We supply filling lines to small pharmaceutical plants, and our customers want one operator to run a whole line.
We need a design for an automatic machine that fills open glass ampoules and seals them by flame.

1. We will build 12 a year. It is a mid-priced machine.
2. Ampoules are 10 ml to ISO 9187: body 17.75 mm, stem 7.1 mm.
3. Output is at least 12,000 an hour, for 4,000 hours a year.
4. The dose is set at the operator's panel, up to 11 ml, within 1 % at 10 ml. A drifting dose must be correctable without disturbing the others. No product may run out where an ampoule is missing.
5. The product spoils in air, so displace the air before filling and again before closing. Seals must be leak-tight.
6. Empty ampoules arrive upright at the rear left on a covered conveyor, in a pack 440 mm wide, 966 mm above the floor.
7. Filled ampoules collect upright at the front right, within reach while the machine runs. Hold three minutes' output.
8. Glass waste is emptied at most every two hours, without stopping the line.
9. Everything that touches the product must come out for the autoclave with simple hand tools. The customer's product hose ends in a DIN 32676 ferrule, 50.5 mm.
10. With doors shut it fits 3.6 m by 2.2 m by 2.3 m high, and weighs at most 2,000 kg.
11. Supplies are 400 V three-phase, up to 7 kW, with 6 bar air, nitrogen, oxygen and fuel gas piped to the left end.
12. Openings follow ISO 13857. Opening a door stops all motion and gas. Fuel shuts off within 5 s of a lost flame.
13. Our shop welds, mills, turns, cuts and folds sheet, and assembles controls. Suppliers offer castings, mouldings, forgings, gears, springs, heat treatment, grinding and all usual coatings.

The designer's answer:

**How many at once, and in what shape**

1. *Eight heads.* The brief asks for 200 ampoules a minute, which is 25 cycles of eight. I design for 30, or 14,400 an hour. Dosing gets 100° of each 360° cycle. Four heads would need 50 cycles a minute, leaving 0.33 s for 10 ml. Through a 2.4 mm needle bore (4.5 mm²) that averages 6.6 m/s. Eight heads at 25 cycles halve it to 3.3 m/s, with less splashing.

2. *A straight line.* The stations are nitrogen, fill, nitrogen, preheat and seal. At 25 mm pitch, 7.25 mm remains between bodies and one step is 200 mm. A turntable with two more groups for loading and unloading needs 56 places on a 446 mm circle. That is compact, but needle holders, burners and grippers become arcs. In a line they are straight bars, sawn and drilled, and five stations take only 1 m of the 3.6 m allowed.

**Keeping needles, flames and glass out of each other's way**

3. *Cams for what can collide, servos for what must vary.* One camshaft and a mitre-driven cross shaft carry six cams for beam advance, beam release, needle lift, gripper lift, neck centring and burners. A servo on each would allow retiming, but a lost position could drive needles into moving glass. Screw, wheels, pumps, valves and jaws have their own drives, timed by an absolute encoder on the camshaft.

4. *Levers multiply the cams.* The advance lever is 575 mm long with its follower at 165 mm, so about 57 mm at the cam gives the 200 mm step. Cams are case-hardened 16MnCr5 for the 6 million cycles a year.

5. *Main drive.* The largest single load is lifting the needle head, estimated at 25 kg, by 60 mm in 50°: 25 × 9.81 × 0.108 m/rad = 26 N m. The 0.75 kW motor through 30:1 gives 105 N m, which leaves room for the other followers.

**Moving glass without toppling it**

6. *From pack to pitch.* A 450 mm mesh belt feeds an acetal screw, one ampoule a turn. Each plate-to-belt step leads 0.3 mm down, so no foot catches. The screw makes eight turns in 0.67 s. Taken as a solid cylinder, its inertia asks 0.0017 kg m² × 560 rad/s² = 0.95 N m; the servo gives 2.4 N m through 2:1.

7. *Walking beam.* Carriage and cross slide run on profile rails inside the rear housing. Pockets are 18.5 mm. The main racks are PTFE, in 199 mm lengths with 1 mm gaps. One 1,600 mm rack, 40 K warmer, would outgrow its aluminium beam by 7 mm and lose the needles' line.

8. *Outfeed.* Released during the advance, ampoules would leave at up to 470 mm/s. I estimate that a full one topples from 190 mm/s. The outfeed wheel therefore takes eight during the advance and sets them down evenly over 210° before the next: 200 mm in 1.17 s, or 171 mm/s. Its drive trips at 7 N m, which is 75 N at the rim.

**Eight doses that can be corrected singly**

9. *One servo per piston.* Eight pistons on a common yoke would be cheaper, but would pump into empty places and could not be trimmed singly. An eye checks every pocket before filling, and a pump with no ampoule stays still.

10. *Pump size.* An 18 mm bore and 50 mm stroke give 12.7 ml. One per cent of 10 ml is 0.39 mm of stroke, or 35° of a 4 mm lead screw, which is easy to control. The drive gives 1,795 N; even 2 bar on the piston needs only 51 N. The same servo drives the feed screw, so one spare covers nine places.

11. *Rotary valves.* One servo turns all eight through a gear train. It gives 11 N m against an estimated 8 N m. Pump parts are 316 stainless; piston and valve are hard-chromed so that they don't gall in the cylinder.

**Closing the glass and losing the tips**

12. *Spin and flame.* Sixteen rollers carry gears of 25 mm pitch diameter, which mesh directly at the ampoule pitch, so one motor turns them all. Burners and sprung pressers share a rocker: flame and grip arrive together and leave before the next advance. Fuel and oxygen meet only at each burner bar, which keeps the mixed volume small.

13. *Grippers.* Sixteen titanium fingers at 1.7 N on a 142 mm lever need 3.9 N m; the jaw servo is limited to 6 N m. A 24 N m air actuator swings the tips over a chute; that torque loads its 6 mm pin to 61 MPa in shear. A vibrating tube carries the glass over the drive to a 63 l bin, in a bay walled off from the machinery.

**A clean top over a heavy base**

14. *Base.* A 20 mm steel bed on a welded 60 mm stainless tube frame locates the stations. It weighs about 580 kg before holes, a third of the machine, but needs no ribs. A 2 mm stainless skin covers its paint. Six feet spread the load.

15. *Guard.* Panes and doors are 8 mm polycarbonate, sawn and milled to shape. Acrylic could be laser-cut, which is quicker, and it scratches later. But it is more brittle, so a hard knock could leave sharp pieces and a hole in the guard.

**Making twelve a year**

- No piece earns a mould or casting pattern at this volume; even the two wheel pedestals are turned from bar.
- Frame: sawn and laser-cut, then TIG welded in a jig. Upright caps are tapped afterwards, so the bed's holes meet them.
- Covers, panels, chutes: laser-cut, and where folded, with an inside radius of one sheet thickness.
- Panes and doors: polycarbonate, sawn, milled and drilled.
- Arms and mounting plates: laser-cut, then drilled and tapped, and reamed where a fit needs it.
- Cams: laser blank, milled curve, hardened, bore ground.
- Guides, racks and wheels: acetal or PTFE, sawn or routed; the front guide beside the flames is stainless.
- Bought: motors, gearboxes, rails, bearings, ball screws, flowmeters, gas valves, mixers, tip feeder and controls.

**Hoses and cables**

- Motor cables run under the bed from a closed electrical bay, whose fan blows inward to keep gas out.
- Silicone hoses bow freely to the moving needle head.
- Burner gases pass flashback arrestors, then unbroken braided hose to the mixers.

**Assembly and service**

1. Weld the frame; fit feet, wired mounting plate and gas panel.
2. Fit the advance lever, lower in the dressed camshaft, then add the other levers, bed and skin.
3. Fit beam slides and pump drives; close the housing.
4. Build the pump stand, sealing box and rockers.
5. Set the track, then belt, screw, wheels and racks.
6. Add burners, waste chute, needle head and gripper head.
7. Wire, pipe and leak-test. Fit panels, bin, guard, tray and pendant, then time the drives to the camshaft and weigh doses.

For cleaning, the manifold comes off first with a hex key, because it lies behind the pumps. The pumps then leave through the rear door. An off-centre tongue lets each valve return only one way. Needles are held by thumb screws.

**Check against the brief**

- Volume: met by the processes chosen. Price: not costed; the parts list has to be priced before release.
- Ampoule: met, with 18.5 mm pockets for the 17.75 mm body; all format parts suit this size only.
- Output: the drives are timed for 14,400 an hour; whether the flames keep up is to be tested. Yearly duty: not shown; the lives of bearings, ball bushings and cams have to be worked out, then tested. The advance spring's hooks see about 700 MPa, so I would replace it on schedule, at an interval that a fatigue sum must still set.
- Dose range: met, 12.7 ml. Single correction and empty-place stop: met. Accuracy: to be tested by weighing.
- Air displacement and seals: to be tested. At 30 cycles each burner row dwells fully forward for only 0.67 s.
- Infeed: met, through a 450 mm window at 966 mm.
- Collection: missed. Three minutes at 14,400 an hour are 720 ampoules. The tray has room for 750, but its back stop would tip off the front at about 710, and the switch closes at about 480, or 2 minutes. The tray must grow by 140 mm, 40 of them for the lane's tunnel, and the switch move forward, to stop the line between 720 and 800; if it only warned, the pack would push glass off the tray's open front. Whether the outfeed wheel can push that pack without tripping is to be tested, and whether the ampoules stay upright: 171 mm/s is close to the estimated 190.
- Waste: two hours' tips should heap to 38 l; to be tested. The feeder pauses for 30 s while the bin is emptied.
- Autoclave access: met. Product hose: missed. The manifold's ferrule has the right size, but a pump column stands 18 mm in front of it, too close for the hose's end, and the guard has no port. The column must move or the manifold be turned, and a port be cut out of reach of the moving parts.
- Size: met, 3,246 × 1,967 × 2,006 mm, and 2,107 mm deep with the longer tray. Mass: estimated 1,700 kg, to be weighed.
- Power: rated outputs total 6.1 kW, about 7 kW with losses. That leaves no margin, so each drive's real duty has to be added up, and the total measured. Other supplies: met, by four hoses through the left end panel.
- ISO 13857: missed at the outfeed, under the doors and under the cabinet. The 20 mm slot lies about 88 mm from the wheel, where 120 mm is required. The torque trip limits harm but doesn't replace distance; the lane needs a short tunnel. The main door hangs 49 mm in front of the deck, and that gap is open from below: the transfer wheel is about 350 mm away, where 850 mm is required. The gaps along front and rear need closing strips, which have to be fitted round the posts, tray brackets, door switches and their leads. The cabinet has no floor: its rails stand 120 mm off the ground, and the cams turn about 270 mm from that gap, where 850 mm is required. It needs a perforated floor, so that gas can't gather. The infeed opening relies on the customer's covered conveyor; the customer has yet to confirm that the cover keeps hands away from the belt and screw.
- Door shutdown: met in the circuit, but the stopping time isn't shown. Through the safety relay, the four door switches cut the drives, fuel, oxygen and air. The controller switches nitrogen and the tip feeder, and on its word alone a fault could keep them running; so the 24 V for these two outputs also comes through the relay. The doors have only magnetic catches: if the drives run on longer than a hand takes to reach them, the doors need locking switches.
- Flame shutdown: the burner control acts within 3 s; to be tested.

I haven't yet drawn the longer tray, the lane's tunnel, the closing strips, the cabinet's floor or the product hose's way in, so the model that follows has none of them. I won't release it until the tray, the tunnel, the strips and the floor are in, because people could be hurt, nor until the product hose can be connected.

design.py (build123d, millimetres) builds the pieces and their assembly, and ends with product, the parts list, where each made piece names the folder of its shop programs. Its other words: bodies: what moves as one, the first standing still; joins: how the copies of a body hold; joints: a tree, each at 0 in the pose drawn; stops: copies that meet at the end of a range; couples: gears, screws, belts and cables; followers: pushed along until they touch; springs: their two ends; cables: drawn only; order: each copy with the way it comes from, and how far; show: about six seconds of the product at work; yearly: how many are made in a year; spec: the ratings, loads, sizes and flows of such a product; drives: what moves each axis; tools: tool points with their payload. Part 1 of 8:

FILE: design.py
"""Eight-head ampoule filling and flame-sealing machine. X runs along the flow from the cabinet's left end, Y rearward, Z up from the floor."""

import math
from contextlib import contextmanager

from build123d import *


# ----- Standards
CLEAR = {3: 3.4, 4: 4.5, 5: 5.5, 6: 6.6, 8: 9, 10: 11, 12: 13.5}  # ISO 273 medium
PITCH_OF = {3: 0.5, 4: 0.7, 5: 0.8, 6: 1, 8: 1.25, 10: 1.5, 12: 1.75, 14: 2, 16: 2, 20: 2.5}  # ISO 261 coarse
SINK = 2.24  # ISO 10642 head, in diameters
PRESS, TIGHT, RUN = 0.02, 0.04, 0.05  # interference to and over 10 across, and running play
LEAD_IN = 0.5
KEYS = {20: (6, 6, 32), 35: (10, 8, 50)}  # DIN 6885 A: width, height and length, by the shaft
KEY_DEPTHS = {20: (3.5, 2.8), 35: (5, 3.3)}  # in the shaft and in the hub
SERVO_FLANGE, SERVO_PILOT, SERVO_SHAFT, SERVO_CIRCLE = 60, 50, 14, 70  # 60 frame servo
STAINLESS, WETTED, ALUMINIUM, ACETAL = "stainless steel 304", "stainless steel 316", "aluminium 6061-T6", "acetal (POM)"
BRUSHED, POLISHED, ANODISED, WHITE, BLACK = "stainless steel", "chrome", "aluminium", "#f2f2ee plastic", "black plastic"
UP, DOWN, LEFT, RIGHT, FRONT, REAR = (0, 0, 1), (0, 0, -1), (-1, 0, 0), (1, 0, 0), (0, -1, 0), (0, 1, 0)
CENTRE = [(0, 0)]


def ring(count, diameter, start=0):
    """Places evenly spaced on a circle."""
    turns = [math.radians(start + 360 * k / count) for k in range(count)]
    return [(diameter / 2 * math.cos(t), diameter / 2 * math.sin(t)) for t in turns]


def grid(across, along):
    return [(a, b) for a in across for b in along]


def around(centres, spots):
    """A pattern repeated at each centre."""
    return [(x + a, y + b) for x, y in centres for a, b in spots]


def less(spots, origin):
    """A pattern as seen from a piece's origin."""
    return [(p[0] - origin[0], p[1] - origin[1], *p[2:]) for p in spots]


def both(half):
    return (-half, half)


SERVO_HOLES = ring(4, SERVO_CIRCLE, 45)


# ----- The line: stations are one step apart, and 30 steps a minute give 14,400 ampoules an hour
HEADS, PITCH = 8, 25
STEP = HEADS * PITCH
AMPOULE, STEM = 17.75, 7.1  # ISO 9187, 10 ml
TRACK_Y, TRACK_Z = 205, 965
FIRST_NEEDLE = 1100
GROUP = [(k - (HEADS - 1) / 2) * PITCH for k in range(HEADS)]
PURGE_X, FILL_X, FLUSH_X, PREHEAT_X, SEAL_X = (FIRST_NEEDLE - GROUP[0] + k * STEP for k in range(5))


# ----- Frame, bed and deck
LENGTH = 2900
DEPTH = 1300
FRAME_Z, TUBE, TUBE_WALL, FRAME_INSET = 120, 60, 4, 12
DECK_Z, DECK_EDGE, SKIN = 690, 25, 2
BED, BED_INSET, CAP_PLATE = 20, 6, 12
BED_Z = DECK_Z - SKIN - BED
RAIL_TOP = FRAME_Z + TUBE
UPRIGHT = BED_Z - CAP_PLATE - RAIL_TOP
PANEL_DEPTH = 22
FRONT_RAIL, REAR_RAIL = PANEL_DEPTH + TUBE / 2, DEPTH - PANEL_DEPTH - TUBE / 2
END_X = (FRAME_INSET + TUBE / 2, LENGTH - FRAME_INSET - TUBE / 2)
SEAMS, RECESS_X = (555, 2040), (1105, 1711)
FEET_X, FOOT_PAD = (110, 1545, 2755), 80
FRONT_POSTS, REAR_POSTS = (14, 550, 2045, 2886), (14, 700, 1760, 2265, 2886)
REAR_UPRIGHTS = (END_X[0], *REAR_POSTS[1:-1], END_X[1])
CHEEKS_X, CHEEK = (755, 1270, 1570, 1800, 2260), 15
CROSS_RAILS = (END_X[0], SEAMS[0], *(x + CHEEK / 2 for x in CHEEKS_X), END_X[1])
BAY_Y, BAY_UPRIGHTS = 1020, (CROSS_RAILS[2], CROSS_RAILS[5], CROSS_RAILS[6])
UPRIGHT_HOLES = grid(both(15), (80, UPRIGHT - 80))
PLAIN_UPRIGHTS = [*grid((*SEAMS, RECESS_X[0] - TUBE / 2, RECESS_X[1] + TUBE / 2), [FRONT_RAIL]), (CROSS_RAILS[3], 440), (CROSS_RAILS[6], 480)]
ALL_UPRIGHTS = [*PLAIN_UPRIGHTS, *grid(END_X, [FRONT_RAIL]), *grid(REAR_UPRIGHTS, [REAR_RAIL]), *grid(BAY_UPRIGHTS, [BAY_Y])]
PAD_Z, PAD, PAD_SCREWS = 596, (40, 60), (14, 46)


# ----- Electrical bay: a closed compartment, away from the gas lines, which the fan keeps above the cabinet's pressure
BAY_PLATE_X, BAY_PLATE_Z, BAY_PLATE = (BAY_UPRIGHTS[0] - TUBE / 2, BAY_UPRIGHTS[2] + TUBE / 2), (RAIL_TOP + SKIN, BED_Z - 1), 4
BAY_FACE = BAY_Y + TUBE / 2 + BAY_PLATE
BAY_SCREWS = around(grid(BAY_UPRIGHTS, [RAIL_TOP]), UPRIGHT_HOLES[:2])
BAY_X, BAY_WALL_Y = (REAR_UPRIGHTS[1] + TUBE / 2, REAR_UPRIGHTS[3] + TUBE / 2), (BAY_FACE + 0.5, REAR_RAIL)
UNDER_BED = BED_Z - 24
CABLE_SLOT_X, CABLE_SLOT, CABLE_SEAL_SCREWS = 1267, (900, 14), grid(both(460), [0])
FRAME_EARTH, BED_EARTH, NUT_BAR = (REAR_UPRIGHTS[2], 215), (1880, 1130), 6
DRIVE_Z, DRIVE_SCREWS = 520, grid([0], both(85))
SERVO_DRIVES_X, INVERTERS_X = [830 + 55 * k for k in range(12)], (1520, 1600, 1680)
DIN_X, DIN_Z, DIN_SCREWS, DUCT_Z = (810, 1730), 280, (822, 1255, 1718), 385


# ----- Main drive: one turn of the camshaft is one cycle, and 0 is the middle of the beam's advance
CAM_Y, CAM_Z, CAMSHAFT, CAM_WIDTH = 270, 380, 35, 16
MITRE_X, CAMSHAFT_X = 690, (640, 2320)
CAMSHAFT_KEYS, CROSS_KEY_Y, ROLLER_KEY = (MITRE_X, CHEEKS_X[3] + CHEEK + 70), CAM_Y + 70, 44  # the middle of each key
ROLLER, LEVER, LEVER_GAP = 32, 15, 1
PIVOT, PIVOT_SHAFT, PIVOT_X = (120, 477), 20, (1265, 2277)
LIFT_Y, LIFT_STROKE, GRIP_STROKE, GRIP_LIFT_X = 605, 80, 60, 2155
CAM_ROLLER, LIFT_ROLLER, RELEASE_ROLLER = (CAM_Y, 491), (LIFT_Y, 515), (586, 745)
RELEASE_X, RELEASE = 1500, 20
ADVANCE_Y, ADVANCE_PIVOT, ADVANCE_TOP, CROSS_CHEEK_Y = 545, (805, 215), 790, 595
TAPPET, TAPPET_CAM, TAPPET_STROKE = 16, 91, 16
BOX_X = (PREHEAT_X + SEAL_X) / 2
BOX_FEET = [(BOX_X + dx, CAM_Y) for dx in both(225)]
HUB_SCREWS, HUB_PIN = ring(3, 66, 90), 23
FLANGE, FLANGE_SCREWS, UNIT_SCREWS = 15, grid(both(65), [0]), ring(4, 150, 45)
LEVER_FACE = CAM_WIDTH / 2 + LEVER_GAP
ADVANCE_SLOT, RELEASE_SLOT = ((665, 925), (532, 583)), ((RELEASE_X - 12, RELEASE_X + 38), (555, 640))
# The timing: (degrees, share of the stroke) between which each follower moves harmonically
ADVANCE_TIMING = ((-60, -0.5), (60, 0.5), (105, 0.5), (255, -0.5), (300, -0.5))
RELEASE_TIMING = ((0, 0), (60, 0), (105, 1), (255, 1), (300, 0), (360, 0))
ROCKER_TIMING = ((0, 0), (60, 0), (120, 1), (240, 1), (300, 0), (360, 0))
NEEDLE_TIMING = ((0, 0), (100, 0), (160, 1), (240, 0.75), (290, 0), (360, 0))  # the tips climb 20 during the dose, and are then still 5 under the constriction
GRIP_TIMING = ((0, 0), (60, 0), (120, 1), (220, 1), (290, 0), (360, 0))
# The controller moves these by the camshaft's encoder; screw and wheels follow the beam's advance
DOSE_TIMING = ((-60, 1), (80, 0), (140, 0), (240, 1), (300, 1))
VALVE_TIMING = ((-60, 0), (80, 0), (140, 1), (240, 1), (300, 0))
JAW_TIMING = ((0, 0), (180, 0), (220, 1), (340, 1), (360, 0))
SWING_TIMING = ((60, 0), (290, 0), (340, 1), (360, 1), (420, 0))
# The outfeed wheel takes eight ampoules during the advance and lets none go. Between these angles it turns eight pockets more, evenly,
# and sets them down at 171 mm/s; a full ampoule that is stopped dead falls over from 190
DISCHARGE = (90, 300)


# ----- Walking beam: a cross slide in Y carries a carriage in X, both inside the rear housing
SLIDE_Y, SLIDE_WIDTH, GUIDE_HEIGHT = 535, 50, 30
GUIDE_RAIL, BLOCK_SCREWS = (20, 17.5), grid(both(18), both(16))  # HGR20 rail and HGH20CA block
CROSS_RAIL_SPOTS, CROSS_RAIL_LENGTH, CROSS_RAIL_SCREWS = grid((1300, 1900), [SLIDE_Y + 20]), 120, both(30)
LONG_GUIDES, LONG_GUIDE_LENGTH, LONG_GUIDE_SCREWS = (1110, 2100), 300, (-120, 0, 120)
SLIDE_X, SLIDE_Z, SLIDE_HEIGHT = (960, 2250), DECK_Z + GUIDE_HEIGHT, 30
CARRIAGE_Z, CARRIAGE_HEIGHT, PUSH_PAD = SLIDE_Z + SLIDE_HEIGHT + GUIDE_HEIGHT, 15, 10
CARRIAGE_X = (ADVANCE_PIVOT[0] + ROLLER / 2 + PUSH_PAD, 2240)
RELEASE_PAD_SCREWS = (RELEASE_X - 32, RELEASE_X - 18)
SPRING_Z, ANCHOR = SLIDE_Z + SLIDE_HEIGHT + 17.5, 8
SLIDE_ANCHORS, CARRIAGE_ANCHOR, DECK_ANCHOR = [(1272, 522), (1610, 553)], (1800, 522), (1610, 820)
# ----- The beam and its racks
ARMS_X, ARM, ARM_Z = (855, 1300, 2215), 20, CARRIAGE_Z + CARRIAGE_HEIGHT
ARM_SCREWS, BEAM_SCREWS_Z = both(14), (915, 960)
BEAM_X, BEAM_Y, BEAM_TOP, BEAM_LEG, BEAM_WALL = (690, 2485), 330, 990, 90, 8
RACK, RACK_Y, RACK_GAP, POCKET = 15, (TRACK_Y - 5, 270), 1, 18.5
RACKS_X, RACK_SCREWS = [PURGE_X + (k - 1.25) * STEP for k in range(8)], grid(both(50), [50])
PICKUP_POCKETS, PICKUP_SCREWS = 10, grid((0, 100), [50])
PICKUP_X = RACKS_X[0] - (HEADS + PICKUP_POCKETS) * PITCH / 2
# ----- Rear housing
HOUSING_X, HOUSING_Y, HOUSING_TOP, HOUSING, HOUSING_LIP = (20, 2880), (470, 920), 865, 3, 25
HOUSING_HEIGHT = HOUSING_TOP - HOUSING - DECK_Z
HOUSING_FOOT_X, LID_SCREWS_X = (250, 1050, 1750, 2650), (60, 750, 1450, 2020, 2840)
HOUSING_SCREWS = grid(HOUSING_FOOT_X, (HOUSING_Y[0] + 17, HOUSING_Y[1] - 17))
LID_SCREWS = grid(LID_SCREWS_X, (HOUSING_Y[0] + 17, HOUSING_Y[1] - 17))
HATCHES, HATCH, HATCH_SCREWS = grid((880, 1355, 1900), [SLIDE_Y]), (200, 36), grid(both(206), [0])
ARM_SLOTS, ARM_SLOT_Z = ((590, 1445), (2095, 2605)), (ARM_Z - 4, ARM_Z + ARM + 4)
DRIP_TRAYS, DRIP_TRAY, DRIP_Z, DRIP_INSET = ((790, 400), (1202, 284), (2410, 400)), (40, 46), 738, 30  # each tray's middle and length
DRIP_BOLTS = [(x + dx, DRIP_Z + 24) for x, length in DRIP_TRAYS for dx in both(length / 2 - DRIP_INSET)]
HAND_COVER_AT, HAND_COVER, HAND_COVER_SCREWS = (426, 817), (156, 41), grid(both(110), [7])
SLIDE_COVER_AT, SLIDE_COVER, SLIDE_COVER_SCREWS = (1396, 755), (46, 33), grid(both(39), both(26))
GLANDS_X, GLAND_Z = (55, 155, 2751, 2845, 1025), 765
CABLE_HOLE, CABLE_HOLES = 30, [(350, 700), (1760, 700), (2000, 700), (2700, 700), (1640, 80), (BOX_X, 200)]


# ----- Pumps: a piston from below and a rotary valve from above share one cylinder
PUMP_X, PUMP_Y, PUMP_PITCH = 1275, 745, 80
PUMPS = [(PUMP_X + (k - (HEADS - 1) / 2) * PUMP_PITCH, PUMP_Y) for k in range(HEADS)]
PUMP_BORE, PISTON_RANGE, BALL_LEAD = 18, (-20, 30), 4  # 12.7 ml from stop to stop
PLUNGER = PUMP_BORE - 0.04  # hard chrome takes up half of the play, and the liquid seals the rest
DOSE, COUPLING_KEY_Z = (-16, 25.3), 711  # 10.5 ml
SERVO_CLAMP, WHEEL_CLAMP = 10, 13  # how far the screw of a coupling's clamp hub lies off the axis
PUMP_BASE_SCREWS, SCREW_BEARING_Z, NUT_Z, GUIDE_PIN_Z = grid([0], both(34)), 722, 760, 815
RETAINER, RETAINER_SCREWS = 4, ring(3, 37, 90)
SLEEVE, SLEEVE_Z, PUMP_ROD, PUMP_ROD_Z = 45, (740, 1127), 25, (795, 1131)
FLOAT_Z, PISTON_Z, CYLINDER_Z, PORT_Z, PUMP_BAR_Z = 1163, (1191, 1281), (1227, 1345), 1327.5, (1267, 1312)
JOINT_Z, HOOD_PLATE_Z, HOOD_PLATE = (1386, 1436), 1475, 20
PUMP_COLUMN = 30
PUMP_COLUMNS = [*grid([PUMP_X + dx for dx in both(390)], [690]), *grid([PUMP_X + dx for dx in both(370)], [870])]
PUMP_BAR_X, PUMP_BAR_Y, PUMP_SEAT = both(430), (-80.5, 14.5), 30
KEEPERS_X, KEEPER_Z, KEEPER = [x + PUMP_PITCH / 2 for x, _ in PUMPS[::2]], 1285, (110, 30, 6)
TONGUE, TONGUE_DEPTH, FLAT = (-1, 3), 12, 0.5  # off centre, so that a valve goes in one way only
HOOD_X, HOOD_Y, HOOD_Z, HOOD_SLOPE, HOOD = (845, 1735), (640, 905), (1472, 1542, 1625), 80, 1.5
HOOD_SCREWS = grid((890, 1690), [HOOD_PLATE_Z + HOOD_PLATE / 2])
VALVE_MODULE, VALVE_TEETH, PINION_TEETH, VALVE_GEAR = 2, 40, 20, 14
VALVE_MOTOR = (PUMPS[-1][0] + VALVE_MODULE * (VALVE_TEETH + PINION_TEETH) / 2, PUMP_Y)
VALVE_SPACERS, SPACER, VALVE_PLATE = [(-20, 50), (-20, -50), (55, 0)], 34, 6
MANIFOLD_X, MANIFOLD_Y, MANIFOLD, MANIFOLD_LUGS = (960, 1590), 850, 25, [PUMP_X + dx for dx in both(3 * PUMP_PITCH)]
MANIFOLD_SCREW_Y, SPINDLE_SCREW = PUMP_Y, [(0, 16.5)]
# ----- Lifts of the needle head and the gripper head
LIFTS_X, LIFT_ROD, LIFT_ROD_Z, LIFT_PLATE, LIFT_SPAN = (FILL_X, GRIP_LIFT_X), 25, (551, 1240), 20, both(26)
LIFT_RODS = around(grid(LIFTS_X, [LIFT_Y]), grid(LIFT_SPAN, [0]))
BUSHING_FLANGE, BUSHING_SCREWS = 8, ring(2, 51, 45)
LIFT_COLUMN, LIFT_COLUMN_TOP = (100, 50), 1100
HEAD_Z, HEAD_SCREWS, HEAD_DOWELS = LIFT_ROD_Z[1] + LIFT_PLATE, both(35), both(21)
LID_PORT, LID_PORTS = 20, [*grid([FILL_X + dx for dx in both(140)], [660]), (2000, 660), (1600, 870)]  # hoses rise here
NECK_BRACKETS, NECK_REST_X, NECK_REST_Z = (1110, 1600), (1085, 1688), 1054
NECK_BRACKET_SCREWS = grid(NECK_BRACKETS, (510, 540))


# ----- Sealing box, spin rollers and the two rockers
BOX_HALF, BOX_Y, BOX_Z, BOX_FLOOR, BOX_TOP, BOX_END = 295, (110, 310), (748, 916), 10, 20, 15
BOX_INSIDE = (BOX_Z[0] + BOX_FLOOR, BOX_Z[1] - BOX_TOP)
BOX_FOOT_SCREWS, BOX_END_SCREWS = grid(both(19), [0]), grid(both(BOX_HALF - BOX_END / 2), (150, 270))
BOX_COVER_SCREWS, SIGHT_PLUGS = grid(both(BOX_HALF - BOX_END / 2), (35, 100)), [(-262, 87), (-163, 25)]
BOX_LID, BOX_LID_SHEET, BOX_LID_SCREWS = ((-246, 262), (3, 95)), 0.8, grid((-230, 246), (50, 70))
SPIN_ROLLER, SPIN_TEETH, SPIN_GEAR, SPIN_BUSH_Z, SPIN_TOP = 22, 25, 8, 942, 985
SPIN_Y = TRACK_Y + 20
SPINDLES = [(x + dx, SPIN_Y) for x in (PREHEAT_X, SEAL_X) for dx in GROUP]
SPIN_MOTOR, SPIN_SPACER = (SPINDLES[-1][0] + PITCH, SPIN_Y), 18
ROCKER_Y, ROCKER_SHAFT, ROCKER_BLOCK, CRANK = 135, 16, 16, 10
TRACK_PLATE = 15
ROCKER_Z = (BOX_Z[1] + TRACK_Z - TRACK_PLATE) / 2
TAPPET_FOOT, TAPPET_STUD, TOMMY_BAR = 45, 16, 5
TAPPET_Z = (CAM_Z + TAPPET_CAM + TAPPET_FOOT - TAPPET_STUD, ROCKER_Z + 2)
BLOCK_BOLTS, CRANK_END = both(17), CAM_Y + 12
HANGER_X, STANDING_BLOCKS = 1100, (BOX_FEET[0][0] - 13.2, 1840, BOX_FEET[1][0] + 13.2)
CENTRING_SHAFT_X, BURNER_SHAFT_X = (1085, 1672), (1770, 2150)
CENTRING_ARMS, ROCKER_ARM, COMB_BAR_X, COMB_Z = (1195, 1552), 20, (1075, 1680), 1052
COMB_SCREWS, COMB_BAR_Y = both(70), (ROCKER_Y - 17, ROCKER_Y + 23)
BURNER_Z, BURNER, BURNER_SCREW, PRESSER_Z = 1045, (195, 45, 20), -4, 971
BURNER_FACE, GALLERY_Y, NOZZLE = 35, 25, 8  # Y from the rocker's axis
CARRY_OVER, CARRY_OVER_X = 0.5, [x + k * PITCH / 4 for x in GROUP[:-1] for k in (1, 2, 3)]
MIXER_AT, MIXER_INLETS, MIXER_DROP = (-2 * PITCH, GALLERY_Y), grid(both(9), [-28]), 18
PRESSER_BAR_Y, PRESSER_BAR_Z, PRESSER_LEAF, PRESSER_FINGER = (15, 23), (1002, 1018), 0.3, 14  # Y from the rocker's axis
PRESSER, PRESSER_SCREWS, PRESSER_SCREW_Z, LEAF_SCREWS = 8, both(4), PRESSER_Z + 5, (-175, -25, 25, 175)
IDLER, IDLERS, PRESSER_TILT = 11, grid(both(6), [30.3]), 10.5  # the rocker and the bending leaf take the tilt out, so the idlers run upright
ELECTRODES_X, ELECTRODE_SCREWS = both(GROUP[-1]), grid([0], (-3, 5))  # on each bar the left one lights, and the right one watches
ELECTRODE_DROP, ELECTRODE_BACK, ELECTRODE_WIRE, SPARK_GAP = 7, 10, 1.5, 3
BURNER_FEEDS = [(x + MIXER_AT[0] + dx, 120) for x in (PREHEAT_X, SEAL_X) for dx, _ in MIXER_INLETS]
TRACK_POSTS = grid((1615, 2155), [TRACK_Y - 1])
# ----- Shelf, chute and burner hood
SHELF_COLUMNS, SHELF_X, SHELF_Y, SHELF_Z, SHELF = grid((1806, 1991), [31]), (1665, 2115), (10, 116), 1045, 15
PIPE_X, PIPE_Y, PIPE_Z, CHUTE, CHUTE_Z, CHUTE_SLOPE = (1821, 1941), (49, 109), (640, 836), 3, 839, 54
CHUTE_FOOT = PIPE_X[1] - CHUTE - 1
CHUTE_X = (PIPE_X[0] + CHUTE, CHUTE_FOOT + (SHELF_Z - CHUTE_Z) / math.tan(math.radians(CHUTE_SLOPE)))  # its mouth lies under all eight jaws
CHUTE_Y = (PIPE_Y[0] + CHUTE, PIPE_Y[1] - CHUTE)
CHUTE_BASE_X, CHUTE_BASE, SHIELD_X, SHIELD_SCREWS = (1778, 2018), 15, (1825, 1972), grid((1846, 1949), [982])
LOWER_SHIELD_SCREWS = grid([1841], (743, 757))
# A vibrating tube takes the tips from the pipe, over the drive, to a bin in a closed bay of its own
TROUGH_AT, TROUGH_TURN, TROUGH_Z = (sum(PIPE_X) / 2, sum(PIPE_Y) / 2), 22, (540, 590)
TROUGH_RUN, TROUGH, TROUGH_SHEET, FEEDER_RUN = (-46, 790), 83, 1.5, 380
FEEDER_AT, DROP_AT = (around([TROUGH_AT], ring(1, 2 * run, TROUGH_TURN))[0] for run in (FEEDER_RUN, TROUGH_RUN[1] + 15))
FEEDER_SPAN, DROP_HOLE = 124, 90
FEEDER_BOLTS = around([FEEDER_AT], ring(2, FEEDER_SPAN, TROUGH_TURN + 90))
BIN_BAY_X, BIN_BAY_Y, BIN_BAY_Z, BIN_MAGNET = (2400, LENGTH - FRAME_INSET), (180, 590), (RAIL_TOP, 536), 5
BIN_X, BIN_Y, BIN_Z, BIN = (BIN_BAY_X[0] + SKIN + BIN_MAGNET, BIN_BAY_X[1] + SKIN), (185, 585), (RAIL_TOP + SKIN, 510), 1  # 63 l; the heap fills 38 of them in 2 hours, and weighs 13 kg
BIN_EYE, BIN_EYE_LEAD, BIN_MAGNET_Z, BIN_KNOB_Z = (2720, 450), (2720, 325), 300, 485
HOPPER_X, HOPPER_TOP, HOPPER_SLOPE = (1798, CHUTE_X[1] + CHUTE), 1097, 55  # it reaches on behind the guard's post
BURNER_HOOD_X, BURNER_HOOD_Y, BURNER_HOOD_Z, BURNER_HOOD_SCREWS = (1692, 2113), (108, 262), (1085, 1135), grid((1720, 1760, 2103), [97])
TIP_SLOT, TIP_SILL = (101, 125), 1105  # a tip that hangs 30 under the fingers clears the sill by 9
CHIMNEYS, CHIMNEY = [(1785, 155), (1845, 215)], (70, 42)


# ----- Track and star wheels
WHEEL_POCKETS, WHEEL, WHEEL_DISC, WHEEL_Z = 24, 185, 12, (974, 1008)
WHEEL_PITCH = WHEEL_POCKETS * PITCH / math.pi
WHEELS = grid((800, 2362.5), [TRACK_Y - round(WHEEL_PITCH / 2, 1)])  # the outfeed wheel stands between two places of rest, so it can turn while the beam returns
PEDESTAL, PEDESTAL_FOOT, PEDESTAL_TOP = 84, 108, TRACK_Z - TRACK_PLATE
DISC_CIRCLE, DISC_TURN = 46, 2 * 360 / WHEEL_POCKETS  # the lower disc is screwed on two pockets further round
PEDESTAL_SCREWS, PEDESTAL_TOP_SCREWS, DISC_SCREWS, WHEEL_BEARING_Z = ring(3, 92, -90), ring(3, 66, 90), ring(2, DISC_CIRCLE), 725
SEAT_6002, SEAT_6004 = 32 - PRESS, 42 - PRESS  # N7
RAIL_Y, RAIL_HEIGHT = (TRACK_Y - 29.5, TRACK_Y - 9.5), 55
WHEEL_GAP, GUIDE_RADIUS = 41, round(WHEEL_PITCH / 2, 1) + 9.5
RAILS_X = {"Tail guide": (704, WHEELS[0][0] - WHEEL_GAP), "Long guide": (WHEELS[0][0] + WHEEL_GAP, 1640), "Flame guide": (1640, 2155), "Short guide": (2155, WHEELS[1][0] - WHEEL_GAP)}
RAIL_SCREWS = {"Tail guide": (712, 726), "Long guide": (937, 1260, 1570), "Flame guide": (1676, 2135), "Short guide": (2195, 2240)}
REAR_GUIDE_Y, REAR_GUIDE_HEIGHT, TRACK_REAR, ROLLER_BAY = (TRACK_Y + 9.5, TRACK_Y + 29.5), 20, 236, (1684, 2091)
REAR_GUIDE, REAR_GUIDE_SCREWS, REAR_GUIDES_X = 196, (40, 156), [*(701 + 196.5 * k for k in range(5)), ROLLER_BAY[1]]
AMPOULE_EYE = (1237.5, 1000)
LANE_X, LANE_END = WHEELS[1][0] + round(WHEEL_PITCH / 2, 1), -40  # the single file from the outfeed wheel to the tray
OUTFEED_GUIDE_SCREWS, STRIPPER_SCREWS, STRIPPER = grid([120], (50, -40, -125)), grid([62], (-100, -132)), 8
COVER_RODS, COVER_Z, COLLAR_Z = grid(both(54), [-100]), 1068, 846
# ----- Feed screw
SCREW_Z, SCREW, SCREW_X = 990, 70, (175, 690)
FLIGHT_DEPTH, FLIGHT_RADIUS, FLIGHT_START, SCREW_NECK = 8, 10.5, 75, 53
SCREW_Y = TRACK_Y - math.ceil(AMPOULE / 2) - SCREW / 2 + FLIGHT_DEPTH  # its lane is the track's own line
SCREW_POST_X, SCREW_POST_HALF, SCREW_POST_TOP, SCREW_COVER_X = (73, 85), 55, 1030, 50
COVER_KNOBS_Z = (925, 1015)
SCREW_SERVO_Z, SCREW_PULLEYS, PULLEY_X = 595, (32, 64), (56, 72)  # T5 belt, 20 and 40 teeth
SCREW_POST_SCREWS, SCREW_BRACKET_SCREWS = (grid([sum(SCREW_POST_X) / 2], [SCREW_Y + dy for dy in both(half)]) for half in (45, 22))
TENSION, TENSION_SLOT = both(3), 6
TIMING_SLOT = ((52, 72), (SCREW_Y - 28, SCREW_Y + 28))
SCREW_HOUSING_SCREWS, TAIL_X, TAIL_SCREWS = ring(3, 53, 90), (692, 704), both(10)
TOP_GUIDE_Z, GUIDE_STUD, LANE_FRONT = 1072, 18, RAIL_Y[1] - SCREW_Y
NECK_GUIDE_X, NECK_GUIDE, NECK_GUIDE_SCREWS = (88, 689), 20, (106, 463)
# ----- Infeed belt
BELT_X, BELT_SIDES, BELT_SIDE, BELT_ROLLER, BELT = (115, 565), (98, 570), 12, 70, 2
BELT_Y = (240, 1230)
BELT_STEP = 0.3  # the ampoules go down by this from loading plate to belt, and from belt to dead plate
BELT_TOP = TRACK_Z + BELT_STEP
BELT_Z = BELT_TOP - BELT - BELT_ROLLER / 2
BELT_LEGS, BELT_BED_SCREWS, BELT_GUIDE_Y, BELT_GUIDE_SCREWS = (985, 1225), (330, 730, 1075), 298, (320, 1050)
CONVEYOR_SCREWS = grid([x + BELT_SIDE / 2 for x in BELT_SIDES], BELT_LEGS)
TAKE_UP, TAKE_UP_SPINDLE, TAKE_UP_Y, TAKE_UP_Z, TAKE_UP_RANGE, TAKE_UP_SEAT = 50, 12, 1115, 881, (866, 919), 947  # a roller that lifts the return run
KNIFE, KNIFE_LAND, KNIFE_ANGLE, KNIFE_GAP = 6, 0.3, 15, 10  # both plates are bevelled below, and end 10 from a roller's crown
LEDGE, LEDGE_HOLE, BELT_NOSE, DEAD_PLATE_SCREW = 6.5, 7, 211, 203  # the dead plate is set 0.75 off the belt with a feeler; its screws let it move 1 each way
KNIFE_RUN = (KNIFE - KNIFE_LAND) / math.tan(math.radians(KNIFE_ANGLE))
DEAD_PLATE_Y, GATE, GATE_X, FLAP_X = (195, BELT_Y[0] - KNIFE_GAP), (1150, 1133), (90, 690), (235, 545)
LEDGE_Z, DEAD_PLATE_SCREWS = TRACK_Z - KNIFE - LEDGE, grid([x + BELT_SIDE / 2 for x in BELT_SIDES], [DEAD_PLATE_SCREW])
LOADING_Y, LOADING_EAR, LOADING_SCREW, LOADING_Z = (BELT_Y[1] + KNIFE_GAP, 1339), BELT_Y[1] + 48, 1310, BELT_TOP + BELT_STEP - KNIFE
PLOUGH_Y, PLOUGH_SCREWS, THROAT_X = (216, 510), (345, 420), 470
PLOUGH_MIDDLE, PLOUGH_Z = sum(PLOUGH_Y) / 2, [z + WHEEL_DISC / 2 for z in WHEEL_Z]
# ----- Tray
TRAY_X, TRAY_Y, TRAY, TRAY_WALL, TRAY_BRACKETS, TRAY_SCREWS_Y = (2303, 2712), (-600, -52), 3, 35, (2407, 2612), (-360, -130)
TRAY_BRACKET, TRAY_BRACKET_END, TRAY_TONGUE_Y, TRAY_EYE, TRAY_SOCKET = 20, -400, 8, (2510, 110), (2475, 618)
BACK_STOP_Y, BACK_STOP, RUNNER, STOP_MAGNET_X = -72, (398, 20, 40), (12, 120), 2430


# ----- Needle head: purge, fill and flush needles on one carrier
NEEDLE, NEEDLE_BORE, NEEDLE_TIP, NEEDLE_HUB = 3, 2.4, 1082, 6
FLUSH_TIP = NEEDLE_TIP + 20  # the last eight sit deeper in their hubs, and stay 8 above the liquid
NEEDLES = [(x + dx, TRACK_Y) for x in (PURGE_X, FILL_X, FLUSH_X) for dx in GROUP]
HOLDER, HOLDER_Y, HOLDER_Z, HOLDER_SCREWS = 195, (196, 250), (1187, 1201), grid(both(62.5), [236])
CARRIER_HALF, CARRIER_Y, CARRIER, NEEDLE_ARM, NEEDLE_ARM_SCREWS = 295, (222, 345), 10, 20, (297, 325)
NEEDLE_ARM_DOWELS = (283, 338)
CARRIER_TOP, ARM_NOSE, ARM_TOP = HOLDER_Z[1] + CARRIER, 275, 1300
GAS_BAR, GAS_BAR_AT, GAS_BAR_SCREWS = (180, 32, 20), (205, 300), [(-78, 11), (78, -11)]
GAS_OUTLETS, GAS_INLET = [-42 + 17 * k for k in range(HEADS)], -65
FILTER, FILTER_Z, FERRULE = 60, (1320, 1480), 25
HOSE_PLATE_Z, HOSE_PLATE_SCREWS, HOSE_EYE_Z, HOSE = (1239, 1367), grid([0], (1252, 1288)), 1354, 8
SHROUD, SHROUD_Z = 77, 1000
# ----- Gripper head: it swings forward to drop the tips
GRIP_ARM_X, GRIP_ARM, SWING_Z, DRUM, DRUM_SCREWS = 2124, 12, 1292, 115, ring(4, 90, 45)
SWING_PORTS, SWING_PORT = (0, -25), 18  # the angles of the two air ports from the top, and their height
GRIP_BAR, GRIP_CHEEK, SWING = (213, 30, 22), 8, 45
GRIP_PIN, CHEEK_SOLE, MOTOR_CHEEK_SOLE, HEAT_SHIELD = 14, -52, -81, (135, (38, 86), 1.5)
JAW_DROP, JAW_TEETH, JAW_BAR, JAW_TILT, FINGER, FINGER_TIP = 30, 24, 14, 3, 2, 1120
JAW_AXES, JAW_SCREWS, JAW_MOTOR_SCREWS = both(JAW_TEETH / 2), grid(GROUP, [0]), ring(4, 26, 45)
JAW_WHEEL, JAW_SECTOR, JAW_LEAN, JAW_CLOSE, JAW_GEAR, JAW_PILOT = 84, 7, -25, 4, 10, 19  # the wheel is a sector of seven teeth
JAW_MOTOR = around([(JAW_AXES[1], -JAW_DROP)], ring(1, JAW_WHEEL + JAW_TEETH, JAW_LEAN))[0]  # under the arm, beyond the end of the flames
JAW_PLATE, JAW_POSTS = 4, [(24, 0), (14, -20), (-14, -20)]


# ----- Cabinet panels
PANEL, PANEL_Z, PANEL_GAP = 1.5, (145, 663), 1
LATCH_Z, LATCH, LATCH_CUT = 415, (32, 125), (24, 100)
FRONT_PANELS = {"Left panel": ((0, SEAMS[0] - PANEL_GAP), (470,)), "Centre panel": ((SEAMS[0] + PANEL_GAP, SEAMS[1] - PANEL_GAP), (636, 1954)), "Right panel": ((SEAMS[1] + PANEL_GAP, LENGTH), (2122, 2790))}
NAMEPLATE_X, NAMEPLATE_Z = (1745, 1973), (534, 599)
NAMEPLATE_SCREWS = grid((NAMEPLATE_X[0] + 6, NAMEPLATE_X[1] - 6), (NAMEPLATE_Z[0] + 6, NAMEPLATE_Z[1] - 6))
SWITCH_LEADS = {"Left panel": (505, 640), "Gas recess": (1288, 640), "Right panel": (2540, TRAY_SOCKET[1])}
REAR_FACE, REST_INSET, PEG_Y = DEPTH - PANEL_DEPTH + SKIN, 180, 14
FAN_AT, FAN_SCREWS, MAINS_AT, END_PORT, TANK_PORT = (2010, 480), grid(both(52.5), both(52.5)), (800, 225), (150, 520), (600, 520)
# ----- Gas panel
RECESS_Z, RECESS_DEPTH, RECESS = (444, 663), 50, 3
FLOWMETERS_X, FLOWMETER_Z, FLOWMETER, FLOWMETER_PORTS = (1210, 1262, 1314, 1480, 1542, 1604, 1666), 545, (26, 166), grid([0], both(68))
DIVIDER_X, DIVIDER_SCREWS, AIR_VALVE_AT = (1358, 1442), grid([1400], (470, 638)), (1140, 570)
GAS_BLOCK, SWING_VALVE, GAS_DETECTOR, VALVE_BLOCK_SCREWS, SWING_COILS = (1000, 140), (2480, 700), (1200, 290), grid(both(62), [0]), both(13)
HUNG_UNITS = {"Valve block": GAS_BLOCK, "Swing valve": SWING_VALVE, "Gas detector": GAS_DETECTOR}
# ----- Guard
PROFILE, SLOT, SLOT_DEPTH, PANE, GUARD_TOP = 40, 8.4, 10, 8, 2000
POST_OUT, POST_Z, POST_FOOT, POST_LEG = 45, (580, GUARD_TOP - PROFILE), (45, 40), 15
POSTS_Y, CORNER_SCREW = (-POST_OUT, DEPTH + POST_OUT), 22
DOOR_SWING = 121  # the leaf meets the post
HINGE, HINGES_Z, HINGE_POST_SCREWS, HINGE_DOOR_SCREWS, DOOR_Z = 12, (720, 1310, 1900), both(14), grid([26], both(14)), (630, 1956)
SWITCHES, SWITCH_HEIGHT, KEY_Z = [(513, both(7)), (1297, both(28))], 25, 648
CATCHES_X, CATCH_SCREWS, CATCH_KEY_Z = (1300, 1985), both(12), DOOR_Z[1] - 16
TRAY_WINDOW = ((LANE_X - 10, LANE_X + 10), (TRACK_Z - TRAY - 0.5, 1072))
INFEED_WINDOW = (BELT_X, (LOADING_Z, 1100))
TRAY_PANE_TOP, POST_SWITCH_Z, POST_SWITCH, POST_SWITCH_SCREWS, FINGER_HOLE = 1086, HINGES_Z[1], (60, 22), grid([0], HINGE_POST_SCREWS), (25, 1450)
# Two more doors, each from its hinge post to its switch post: where it hangs, which way it faces, its width between the posts' axes, its foot and its hinges
POST_DOORS = {"Tray door": ((FRONT_POSTS[2], POSTS_Y[0]), 0, FRONT_POSTS[3] - FRONT_POSTS[2], TRAY_PANE_TOP + 2, HINGES_Z[1:]),
              "Pump door": ((REAR_POSTS[2], POSTS_Y[1]), 180, REAR_POSTS[2] - REAR_POSTS[1], DOOR_Z[0], HINGES_Z)}
POST_PLATE_Z, POST_PLATE_SCREWS, POST_KNOB_Z = 1858, grid(both(4), both(11)), 1240
# ----- Pendant
ARM_FOOT, ARM_HEAD, ARM_TUBE, ARM_BEND, ARM_CROWN = (2942, 38), (3088, -200), 48.3, 75, 1790
SOCKET, SOCKET_Z, SOCKET_LUGS, SOCKET_SEAT, SOCKET_SCREWS = 68, (486, 654), (514, 624), 545, (570, 630)
ARM_CLAMP_Z, ARM_CLAMP_SCREWS, ARM_STAY, BUFFER_Z = (1597, 1657), (15, 45), 6, (1517, 1545)
PENDANT, PENDANT_Z, PENDANT_SHEET, PENDANT_STRIP, PENDANT_FLANGE_SCREWS = (300, 200), (1225, 1650), 2, 12, ring(4, 100, 45)
PENDANT_SCREWS = grid(both(PENDANT[0] / 2 - PENDANT_SHEET - PENDANT_STRIP / 2), (12, 212.5, 413))
SCREEN, SCREEN_Z, BUTTONS_X, BUTTONS_Z, BUTTON_HOLE = (241, 185), 1478, (-98, -37, 24, 85), 1308, 22.5
TOWER, TOWER_AT, TOWER_SCREWS, TOWER_Z = 56, (103, -50), ring(3, 54, 90), (0, 41, 131, 175, 219, 263, 275)
TOWER_ROD, ROOF_PORTS = 6, [*CENTRE, TOWER_AT]
USB_AT, USB_CUT = (-88, 1363), (20, 11)


# ----- What the bed and the deck carry, by the size of hole
BED_SUNK = {10: ALL_UPRIGHTS, 6: SCREW_BRACKET_SCREWS}
BED_THROUGH = {  # these pass the skin too
    CLEAR[6]: [*around(WHEELS, PEDESTAL_SCREWS), *SCREW_POST_SCREWS, *CONVEYOR_SCREWS],
    CLEAR[10]: [*PUMP_COLUMNS, *SHELF_COLUMNS],
    SERVO_PILOT + 0.2: [*WHEELS, *PUMPS],
    LIFT_ROD + 2: LIFT_RODS,
    TAPPET + 2: BOX_FEET,
    CABLE_HOLE: CABLE_HOLES,
}
BED_TAPPED_ABOVE = {5: [*around(PUMPS, PUMP_BASE_SCREWS), *around(CROSS_RAIL_SPOTS, grid([0], CROSS_RAIL_SCREWS)), *around(LIFT_RODS, BUSHING_SCREWS)],
                    6: [*around(BOX_FEET, BOX_FOOT_SCREWS), *HOUSING_SCREWS], 10: [DECK_ANCHOR]}
BED_TAPPED_BELOW = {5: [*around([*WHEELS, *PUMPS], SERVO_HOLES), *around(HUNG_UNITS.values(), VALVE_BLOCK_SCREWS), *FEEDER_BOLTS, *around(LIFT_RODS, [(-x, y) for x, y in BUSHING_SCREWS]), BED_EARTH]}
BED_SLOTS = [ADVANCE_SLOT, RELEASE_SLOT, TIMING_SLOT, [(low - 1, high + 1) for low, high in (PIPE_X, PIPE_Y)]]
EDGE_Z = BED_Z + BED / 2
EDGE_TAPPED = {10: TRAY_BRACKETS, 4: [x + dx for x, screws in SWITCHES for dx in screws]}
BED_LUGS = [*grid(TRAY_BRACKETS, [25]), *((x, screws[1] + 15) for x, screws in SWITCHES)]


# ----- Features, each added to the piece that is being built
PLANES = {"X": Plane.YZ, "Y": Plane.XZ, "Z": Plane.XY}


def level(axis, value):
    """The plane across an axis; its own x and y are the two other axes in the order X, Y, Z."""
    return PLANES[axis].offset(-value if axis == "Y" else value)


def block(x, y, z, mode=Mode.ADD):
    with Locations((x[0], y[0], z[0])):
        Box(x[1] - x[0], y[1] - y[0], z[1] - z[0], align=Align.MIN, mode=mode)


def rounds(axis, spots, diameter, span, mode=Mode.ADD):
    plane = level(axis, sum(span) / 2)
    with Locations([plane.location * Pos(*spot) for spot in spots]):
        Cylinder(diameter / 2, abs(span[1] - span[0]), mode=mode)


def holes(axis, spots, diameter, span):
    rounds(axis, spots, diameter, span, Mode.SUBTRACT)


def seats(spots, diameter, top, bottom=0, lead=LEAD_IN):
    """Holes along Z with a chamfer at the top, where the part goes in."""
    holes("Z", spots, diameter, (bottom, top))
    radii = (diameter / 2, diameter / 2 + lead)[:: 1 if top > bottom else -1]
    with Locations([(x, y, top - math.copysign(lead / 2, top - bottom)) for x, y in spots]):
        Cone(*radii, lead, mode=Mode.SUBTRACT)


def sunk_holes(spots, size, top, bottom=0):
    """Countersunk clearance holes, for ISO 10642."""
    seats(spots, CLEAR[size], top, bottom, (SINK * size - CLEAR[size]) / 2)


def plate(sketch, span, axis="Z", mode=Mode.ADD):
    """A sketch extruded from one level to another."""
    extrude(level(axis, span[0]) * sketch, span[1] - span[0], dir=getattr(Axis, axis).direction, mode=mode)


def pocket(sketch, span, axis="Z"):
    plate(sketch, span, axis, Mode.SUBTRACT)


def turned(*corners):
    """A body about Z from the corners (diameter, z) of its half section."""
    revolve(Plane.XZ * outline([(d / 2, *rest) for d, *rest in corners]), Axis.Z)


def shaft_body(diameter, length, lead=1):
    turned((0, 0), (diameter - 2 * lead, 0), (diameter, lead), (diameter, length - lead), (diameter - 2 * lead, length), (0, length))


def bush(outside, bore, span):
    turned((bore, span[0]), (outside, span[0]), (outside, span[1]), (bore, span[1]))


def key_plan(shaft, middle=0):
    width, _, length = KEYS[shaft]
    return linked(*((0, middle + end, width / 2) for end in both((length - width) / 2)))


def key_seat(shaft, middle):
    """A closed keyway in a shaft along Z, on its +Y side."""
    pocket(key_plan(shaft, middle), (shaft / 2 - KEY_DEPTHS[shaft][0], shaft / 2), "Y")


def keyway(shaft, span):
    """A keyway through a hub along Z, on its +Y side."""
    block(both(KEYS[shaft][0] / 2), (0, shaft / 2 + KEY_DEPTHS[shaft][1]), span, Mode.SUBTRACT)


# ----- Sketches
def outline(corners):
    """A polygon through (x, y) or (x, y, corner radius)."""
    if sum(a[0] * b[1] - b[0] * a[1] for a, b in zip(corners, [*corners[1:], corners[0]])) < 0:
        corners = corners[::-1]
    with BuildSketch() as sketch:
        Polygon(*(c[:2] for c in corners), align=None)
        for x, y, radius in (c for c in corners if len(c) > 2):
            fillet(sketch.vertices().sort_by_distance((x, y, 0))[0], radius)
    return sketch.sketch


def oblong(x, y, radius=0):
    corner = (radius,) * bool(radius)
    return outline([(x[0], y[0], *corner), (x[1], y[0], *corner), (x[1], y[1], *corner), (x[0], y[1], *corner)])


def linked(*eyes):
    """Circles (x, y, radius), each joined to the next by their tangents."""
    with BuildSketch() as sketch:
        for x, y, radius in eyes:
            with Locations((x, y)):
                Circle(radius)
        for (x0, y0, r0), (x1, y1, r1) in zip(eyes, eyes[1:]):
            heading, spread = math.atan2(y1 - y0, x1 - x0), math.acos((r0 - r1) / math.hypot(x1 - x0, y1 - y0))
            rim = [(x0, y0, r0, -1), (x1, y1, r1, -1), (x1, y1, r1, 1), (x0, y0, r0, 1)]
            Polygon(*((x + r * math.cos(heading + s * spread), y + r * math.sin(heading + s * spread)) for x, y, r, s in rim), align=None)
    return sketch.sketch


def folded(thickness, *path):
    """The section of a sheet whose metal lies to the left of the path, bent to an inside radius of one thickness."""
    ways = [(Vector(*b) - Vector(*a)).normalized() for a, b in zip(path, path[1:])]
    near, far = [], []
    for point, before, after in zip(path, [ways[0], *ways], [*ways, ways[-1]]):
        inward = Vector(-before.Y - after.Y, before.X + after.X) * (thickness / (1 + before.dot(after)))
        turn = before.cross(after).Z
        radii = [(), ()] if abs(turn) < 1e-6 else [(2 * thickness,), (thickness,)][:: 1 if turn > 0 else -1]
        near.append((*point, *radii[0]))
        far.append((point[0] + inward.X, point[1] + inward.Y, *radii[1]))
    return outline(near + far[::-1])


def box_tube(width, depth, wall, length):
    plate(oblong(both(width / 2), both(depth / 2), 2 * wall), (0, length))
    pocket(oblong(both(width / 2 - wall), both(depth / 2 - wall), wall), (0, length))


def teeth(module, count):
    """An involute spur gear, 20 degrees, with a tooth on +X and a backlash of a tenth of the module."""
    pitch, pressure = module * count / 2, math.radians(20)
    base, root, tip = pitch * math.cos(pressure), pitch - 1.25 * module, pitch + module
    involute = lambda r: math.tan(a := math.acos(min(base / r, 1))) - a
    half = lambda r: (math.pi / 2 - 0.05) / count + involute(pitch) - involute(r)
    spot = lambda r, angle: (r * math.cos(angle), r * math.sin(angle))
    with BuildSketch() as sketch:
        with BuildLine():
            for middle in (2 * math.pi * k / count for k in range(count)):
                for side in (-1, 1):
                    ThreePointArc(*(spot(r, middle + side * half(r)) for r in (root, pitch, tip)))
                Line(spot(tip, middle - half(tip)), spot(tip, middle + half(tip)))
                Line(spot(root, middle + half(root)), spot(root, middle + 2 * math.pi / count - half(root)))
        make_face()
    return sketch.sketch


# ----- The parts list
PIECES, MAKERS = {}, {}


def listed(name, entry):
    def note(function):
        PIECES[name], MAKERS[name] = entry, function.__name__
        return function
    return note


def made(name, material, finish=BRUSHED, **more):
    return listed(name, {"folder": name.lower().replace(" ", "_"), "material": material, "finish": finish, **more})


def bought(name, sold_as, finish=BRUSHED, material="stainless steel", **more):
    return listed(name, {"bought": sold_as, "material": material, "finish": finish, **more})


def thread(size, start, end, male=False, pitch=None):
    return {"male": male, "d": size, "pitch": pitch or PITCH_OF[size], "from": start, "to": end}


def tapped(size, spots, span):
    return [thread(size, (x, y, span[0]), (x, y, span[1])) for x, y in spots]


# ----- Standard parts, all A2 stainless. Screws and nuts on what turns or shakes go in with medium thread locker.
FASTENERS = {"ISO4762": "Cap screw", "ISO4017": "Hex screw", "ISO7380": "Button screw", "ISO10642": "Sunk screw", "ISO4026": "Set screw", "ISO2338": "Dowel", "ISO4035": "Thin nut", "ISO4032": "Nut", "DIN466": "Knurled nut", "ROD": "Stud"}
CAP, HEX, BUTTON, SUNK, GRUB, DOWEL, NUT, FULL_NUT, KNURLED, STUD = FASTENERS
CAP_HEAD = {3: 5.5, 4: 7, 5: 8.5, 6: 10, 8: 13, 10: 16, 12: 18}
HEX_HEAD = {14: (21, 8.8)}

BUTTON_HEAD = {3: 5.7, 4: 7.6, 5: 9.5, 6: 10.5, 8: 14, 10: 17.5}
HEX_KEY = {3: 2.5, 4: 3, 5: 4, 6: 5, 8: 6, 10: 8, 12: 10}
NUTS = {NUT: {10: (16, 5), 12: (18, 6), 20: (30, 10)}, FULL_NUT: {5: (8, 4.7)}}


def hexagon(flats):
    with BuildSketch() as sketch:
        RegularPolygon(flats / 2, 6, major_radius=False)
    return sketch.sketch


def make_fastener(designation):
    kind, size = designation.split()
    d, length = (*map(float, size.lstrip("M").split("x")), 0)[:2]
    lead = min(0.12 * d, 0.6)
    shank = [(0, -length), (d - 2 * lead, -length), (d, lead - length)]
    with BuildPart() as part:
        if kind == CAP:
            turned(*shank, (d, 0), (CAP_HEAD[d], 0), (CAP_HEAD[d], 0.9 * d), (CAP_HEAD[d] - 0.2 * d, d), (0, d))
            pocket(hexagon(HEX_KEY[d]), (0.45 * d, d))
        elif kind == HEX:
            turned(*shank, (d, 0), (0, 0))
            plate(hexagon(HEX_HEAD[d][0]), (0, HEX_HEAD[d][1]))
        elif kind == BUTTON:
            head = BUTTON_HEAD[d]
            turned(*shank, (d, 0), (head, 0), (head, 0.08 * d), (0.9 * head, 0.22 * d), (0.42 * head, 0.55 * d), (0, 0.55 * d))
            pocket(hexagon(0.6 * d), (0.2 * d, d))
        elif kind == SUNK:
            turned(*shank, (d, (1 - SINK) * d / 2), (SINK * d, 0), (0, 0))
            pocket(hexagon(0.6 * d), (-0.44 * d, 0))
        elif kind in (GRUB, STUD):
            turned(*shank, (d, 0), (0, 0))
            if kind == GRUB:
                pocket(hexagon(d / 2), (-0.39 * length, 0))
        elif kind == DOWEL:
            turned((0, 0), (0.8 * d, 0), (d, 0.1 * d), (d, length - 0.1 * d), (0.8 * d, length), (0, length))
        elif kind in NUTS:
            plate(hexagon(NUTS[kind][d][0]), (0, NUTS[kind][d][1]))
            holes("Z", CENTRE, d, (0, d))
        else:
            turned((d, 0), (2 * d, 0), (2 * d, 1.3 * d), (4 * d, 1.3 * d), (4 * d, 2.3 * d), (d, 2.3 * d))
    return part.part


def bearing_ring(bore, outside, width, inner):
    split = bore + 0.32 * (outside - bore)
    with BuildPart() as part:
        bush(*((split, bore) if inner else (outside, split + 0.5)), (0, width))
    return part.part


def plain_bush(bore, outside, length):
    with BuildPart() as part:
        bush(outside, bore + RUN, (0, length))
    return part.part


def clamp_collar(bore, outside, width):
    with BuildPart() as part:
        bush(outside, bore, (0, width))
        block((bore / 2 + 1, outside / 2), both(0.75), (0, width), Mode.SUBTRACT)
    return part.part


def clamp_screws(offset, heights, size):
    """The sunk heads of the screws that close a coupling's two hubs."""
    holes("Y", grid([offset], heights), CAP_HEAD[size] + 0.5, (6, 30))
    for z in heights:
        pocket(Pos(offset, z) * hexagon(HEX_KEY[size]), (4, 6), "Y")


def parallel_key(shaft):
    """Its origin is on the shaft's axis."""
    floor = shaft / 2 - KEY_DEPTHS[shaft][0]
    with BuildPart() as part:
        plate(key_plan(shaft), (floor, floor + KEYS[shaft][1]), "Y")
    return part.part


@bought("Shaft key", "parallel key DIN 6885 A 10 x 8 x 50", "steel", "steel")
def make_shaft_key():
    return parallel_key(CAMSHAFT)


@bought("Roller key", "parallel key DIN 6885 A 6 x 6 x 32")
def make_roller_key():
    return parallel_key(20)


@bought("Bearing 6004 inner", "BEARING 6004")
def make_bearing_6004_inner():
    return bearing_ring(20, 42, 12, True)


@bought("Bearing 6004 outer", "BEARING 6004")
def make_bearing_6004_outer():
    return bearing_ring(20, 42, 12, False)


@bought("Collar 20", "clamp collar 20 x 40 x 15", grams=100)
def make_collar_20():
    return clamp_collar(20, 40, 15)


def servo_case(length, pilot=SERVO_PILOT, shaft=SERVO_SHAFT):
    """Flange face at z = 0, body below; the corners are fluted for the screws."""
    with BuildPart() as part:
        plate(oblong(both(SERVO_FLANGE / 2), both(SERVO_FLANGE / 2), 4), (-length, 0))
        with Locations([(math.copysign(SERVO_FLANGE / 2, x), math.copysign(SERVO_FLANGE / 2, y), -8) for x, y in SERVO_HOLES]):
            Box(23, 23, length, align=(Align.CENTER, Align.CENTER, Align.MAX), mode=Mode.SUBTRACT)
        rounds("Z", CENTRE, pilot, (0, 3))
        block(both(12), (SERVO_FLANGE / 2, SERVO_FLANGE / 2 + 14), (10 - length, 45 - length))  # keyed power and encoder socket
        holes("Z", SERVO_HOLES, CLEAR[5], (-8, 0))
        holes("Z", CENTRE, shaft + 0.1, (-20, 3))
    return part.part


def servo_shaft(diameter=SERVO_SHAFT, length=30, flat=0):
    with BuildPart() as part:
        turned((0, -19.9), (diameter, -19.9), (diameter, length - 0.5), (diameter - 1, length), (0, length))
        if flat:
            block((diameter / 2 - flat, diameter), both(diameter), (6, length), Mode.SUBTRACT)
    return part.part


SERVO = "servo motor 230 V 400 W 3000 rpm 1.27 N m, 60 frame, with multi-turn absolute encoder and brake"
GEAR_SERVO = "servo motor 230 V 400 W with multi-turn absolute encoder and planetary gearbox 10:1, 60 frame"


@bought("Servo case", SERVO, BLACK, "aluminium", grams=1500)
def make_servo_case():
    return servo_case(150)


@bought("Servo shaft", SERVO, material="steel")
def make_servo_shaft():
    return servo_shaft()


@bought("Gear servo case", GEAR_SERVO, BLACK, "aluminium", grams=2400)
def make_gear_servo_case():
    return servo_case(200)


@bought("Gear servo shaft", GEAR_SERVO, material="steel")
def make_gear_servo_shaft():
    return servo_shaft()


def snap_bush(hole, bore, wall):
    """It lines a hole for hoses and cables; its flange lies on z = 0."""
    with BuildPart() as part:
        turned((bore, -wall - 4), (hole - 0.5, -wall - 4), (hole + 0.8, -wall), (hole - 0.2, -wall), (hole - 0.2, 0), (hole + 4, 0), (hole + 4, 1.5), (bore, 1.5))
    return part.part


@made("Nut bar", STAINLESS)
def make_nut_bar():
    """Welded behind a sheet, it gives a screw its length of thread."""
    with BuildPart() as part:
        block(both(20), both(8), (0, NUT_BAR))
        holes("Z", CENTRE, 5, (0, NUT_BAR))
    return part.part


@bought("Gallery plug", "screw plug M10 x 5, thread precoated with sealant", threads=[thread(10, (0, 0, 0), (0, 0, -5), True)])
def make_gallery_plug():
    return make_fastener(f"{GRUB} M10x5")


@bought("Hose barb", "hose barb M5 for 4 mm bore, 316L, sealing on its shoulder", POLISHED, WETTED, grams=3, threads=[thread(5, (0, 0, 0), (0, 0, -4), True)])
def make_hose_barb():
    with BuildPart() as part:
        turned((2.5, -4), (5, -4), (5, 0), (8, 0), (8, 5), (4.5, 5), (4.5, 13), (5.5, 13), (4, 20), (2.5, 20))
    return part.part


# ----- Frame, bed and deck
@made("Long rail", STAINLESS)
def make_long_rail():
    start = FRAME_INSET + SKIN
    with BuildPart() as part:
        box_tube(TUBE, TUBE, TUBE_WALL, LENGTH - 2 * start)
        holes("Y", [(0, x - start) for x in FEET_X], 32.5, (-TUBE / 2, TUBE_WALL - TUBE / 2))
    return part.part


@made("Rail cap", STAINLESS)
def make_rail_cap():
    with BuildPart() as part:
        plate(oblong(both(TUBE / 2), both(TUBE / 2), 2 * TUBE_WALL), (0, SKIN))
    return part.part


@made("Cross rail", STAINLESS)
def make_cross_rail():
    with BuildPart() as part:
        box_tube(TUBE, TUBE, TUBE_WALL, REAR_RAIL - FRONT_RAIL - TUBE)
    return part.part


@made("Panel upright", STAINLESS)
def make_panel_upright():
    with BuildPart() as part:
        box_tube(TUBE, TUBE, TUBE_WALL, UPRIGHT)
        for axis in "XY":
            holes(axis, UPRIGHT_HOLES, 4, (TUBE / 2 - TUBE_WALL, TUBE / 2))
    return part.part


@made("Upright cap", STAINLESS)
def make_upright_cap():
    with BuildPart() as part:
        plate(oblong(both(TUBE / 2), both(TUBE / 2), 2 * TUBE_WALL), (0, CAP_PLATE))
        holes("Z", CENTRE, 10, (0, CAP_PLATE))
    return part.part


@made("Post pad", STAINLESS)
def make_post_pad():
    with BuildPart() as part:
        block(both(PAD[0] / 2), both(PAD[1] / 2), (0, PANEL_DEPTH))
        holes("Z", [(0, z - PAD[1] / 2) for z in PAD_SCREWS], 8, (0, PANEL_DEPTH))
    return part.part


@made("Foot boss", STAINLESS, threads=tapped(20, CENTRE, (-6, 20)))
def make_foot_boss():
    with BuildPart() as part:
        turned((20, -6), (55, -6), (56, -5.5), (56, 0), (32, 0), (32, 19), (30, 20), (20, 20))
    return part.part


@bought("Levelling foot", "levelling foot M20 x 140, pad 80", POLISHED, grams=750, threads=[thread(20, (0, 0, 45), (0, 0, 160), True)])
def make_levelling_foot():
    with BuildPart() as part:
        turned((0, 0), (FOOT_PAD, 0), (FOOT_PAD, 9), (34, 24), (20, 28), (20, 159), (18, 160), (0, 160))
        plate(hexagon(22), (28, 40))
    return part.part


@bought("Deck grommet", "snap-in cable grommet for a 30 hole, 22 grip", BLACK, "PA6")
def make_deck_grommet():
    return snap_bush(CABLE_HOLE, CABLE_HOLE - 4, BED + SKIN)


def deck_openings(origin, span):
    for diameter, spots in BED_THROUGH.items():
        holes("Z", less(spots, origin), diameter, span)
    for xs, ys in BED_SLOTS:
        pocket(oblong([x - origin[0] for x in xs], [y - origin[1] for y in ys], 5), span)


@made("Bed plate", "mild steel S235", "grey paint")
def make_bed_plate():
    origin = (BED_INSET, BED_INSET)
    with BuildPart() as part:
        plate(oblong((0, LENGTH - 2 * BED_INSET), (0, DEPTH - 2 * BED_INSET), 10), (0, BED))
        for x, half in BED_LUGS:  # they reach the rim, so that the tray's brackets and the doors' switches are screwed down on solid metal
            block((x - BED_INSET - half, x - BED_INSET + half), (SKIN - BED_INSET, 0), (0, BED))
        deck_openings(origin, (0, BED))
        for size, spots in (*BED_TAPPED_ABOVE.items(), *BED_TAPPED_BELOW.items()):
            holes("Z", less(spots, origin), size, (0, BED))
        for size, spots in BED_SUNK.items():
            sunk_holes(less(spots, origin), size, BED)
        for size, xs in EDGE_TAPPED.items():
            holes("Y", [(x - BED_INSET, BED / 2) for x in xs], size, (SKIN - BED_INSET, 25))
    return part.part
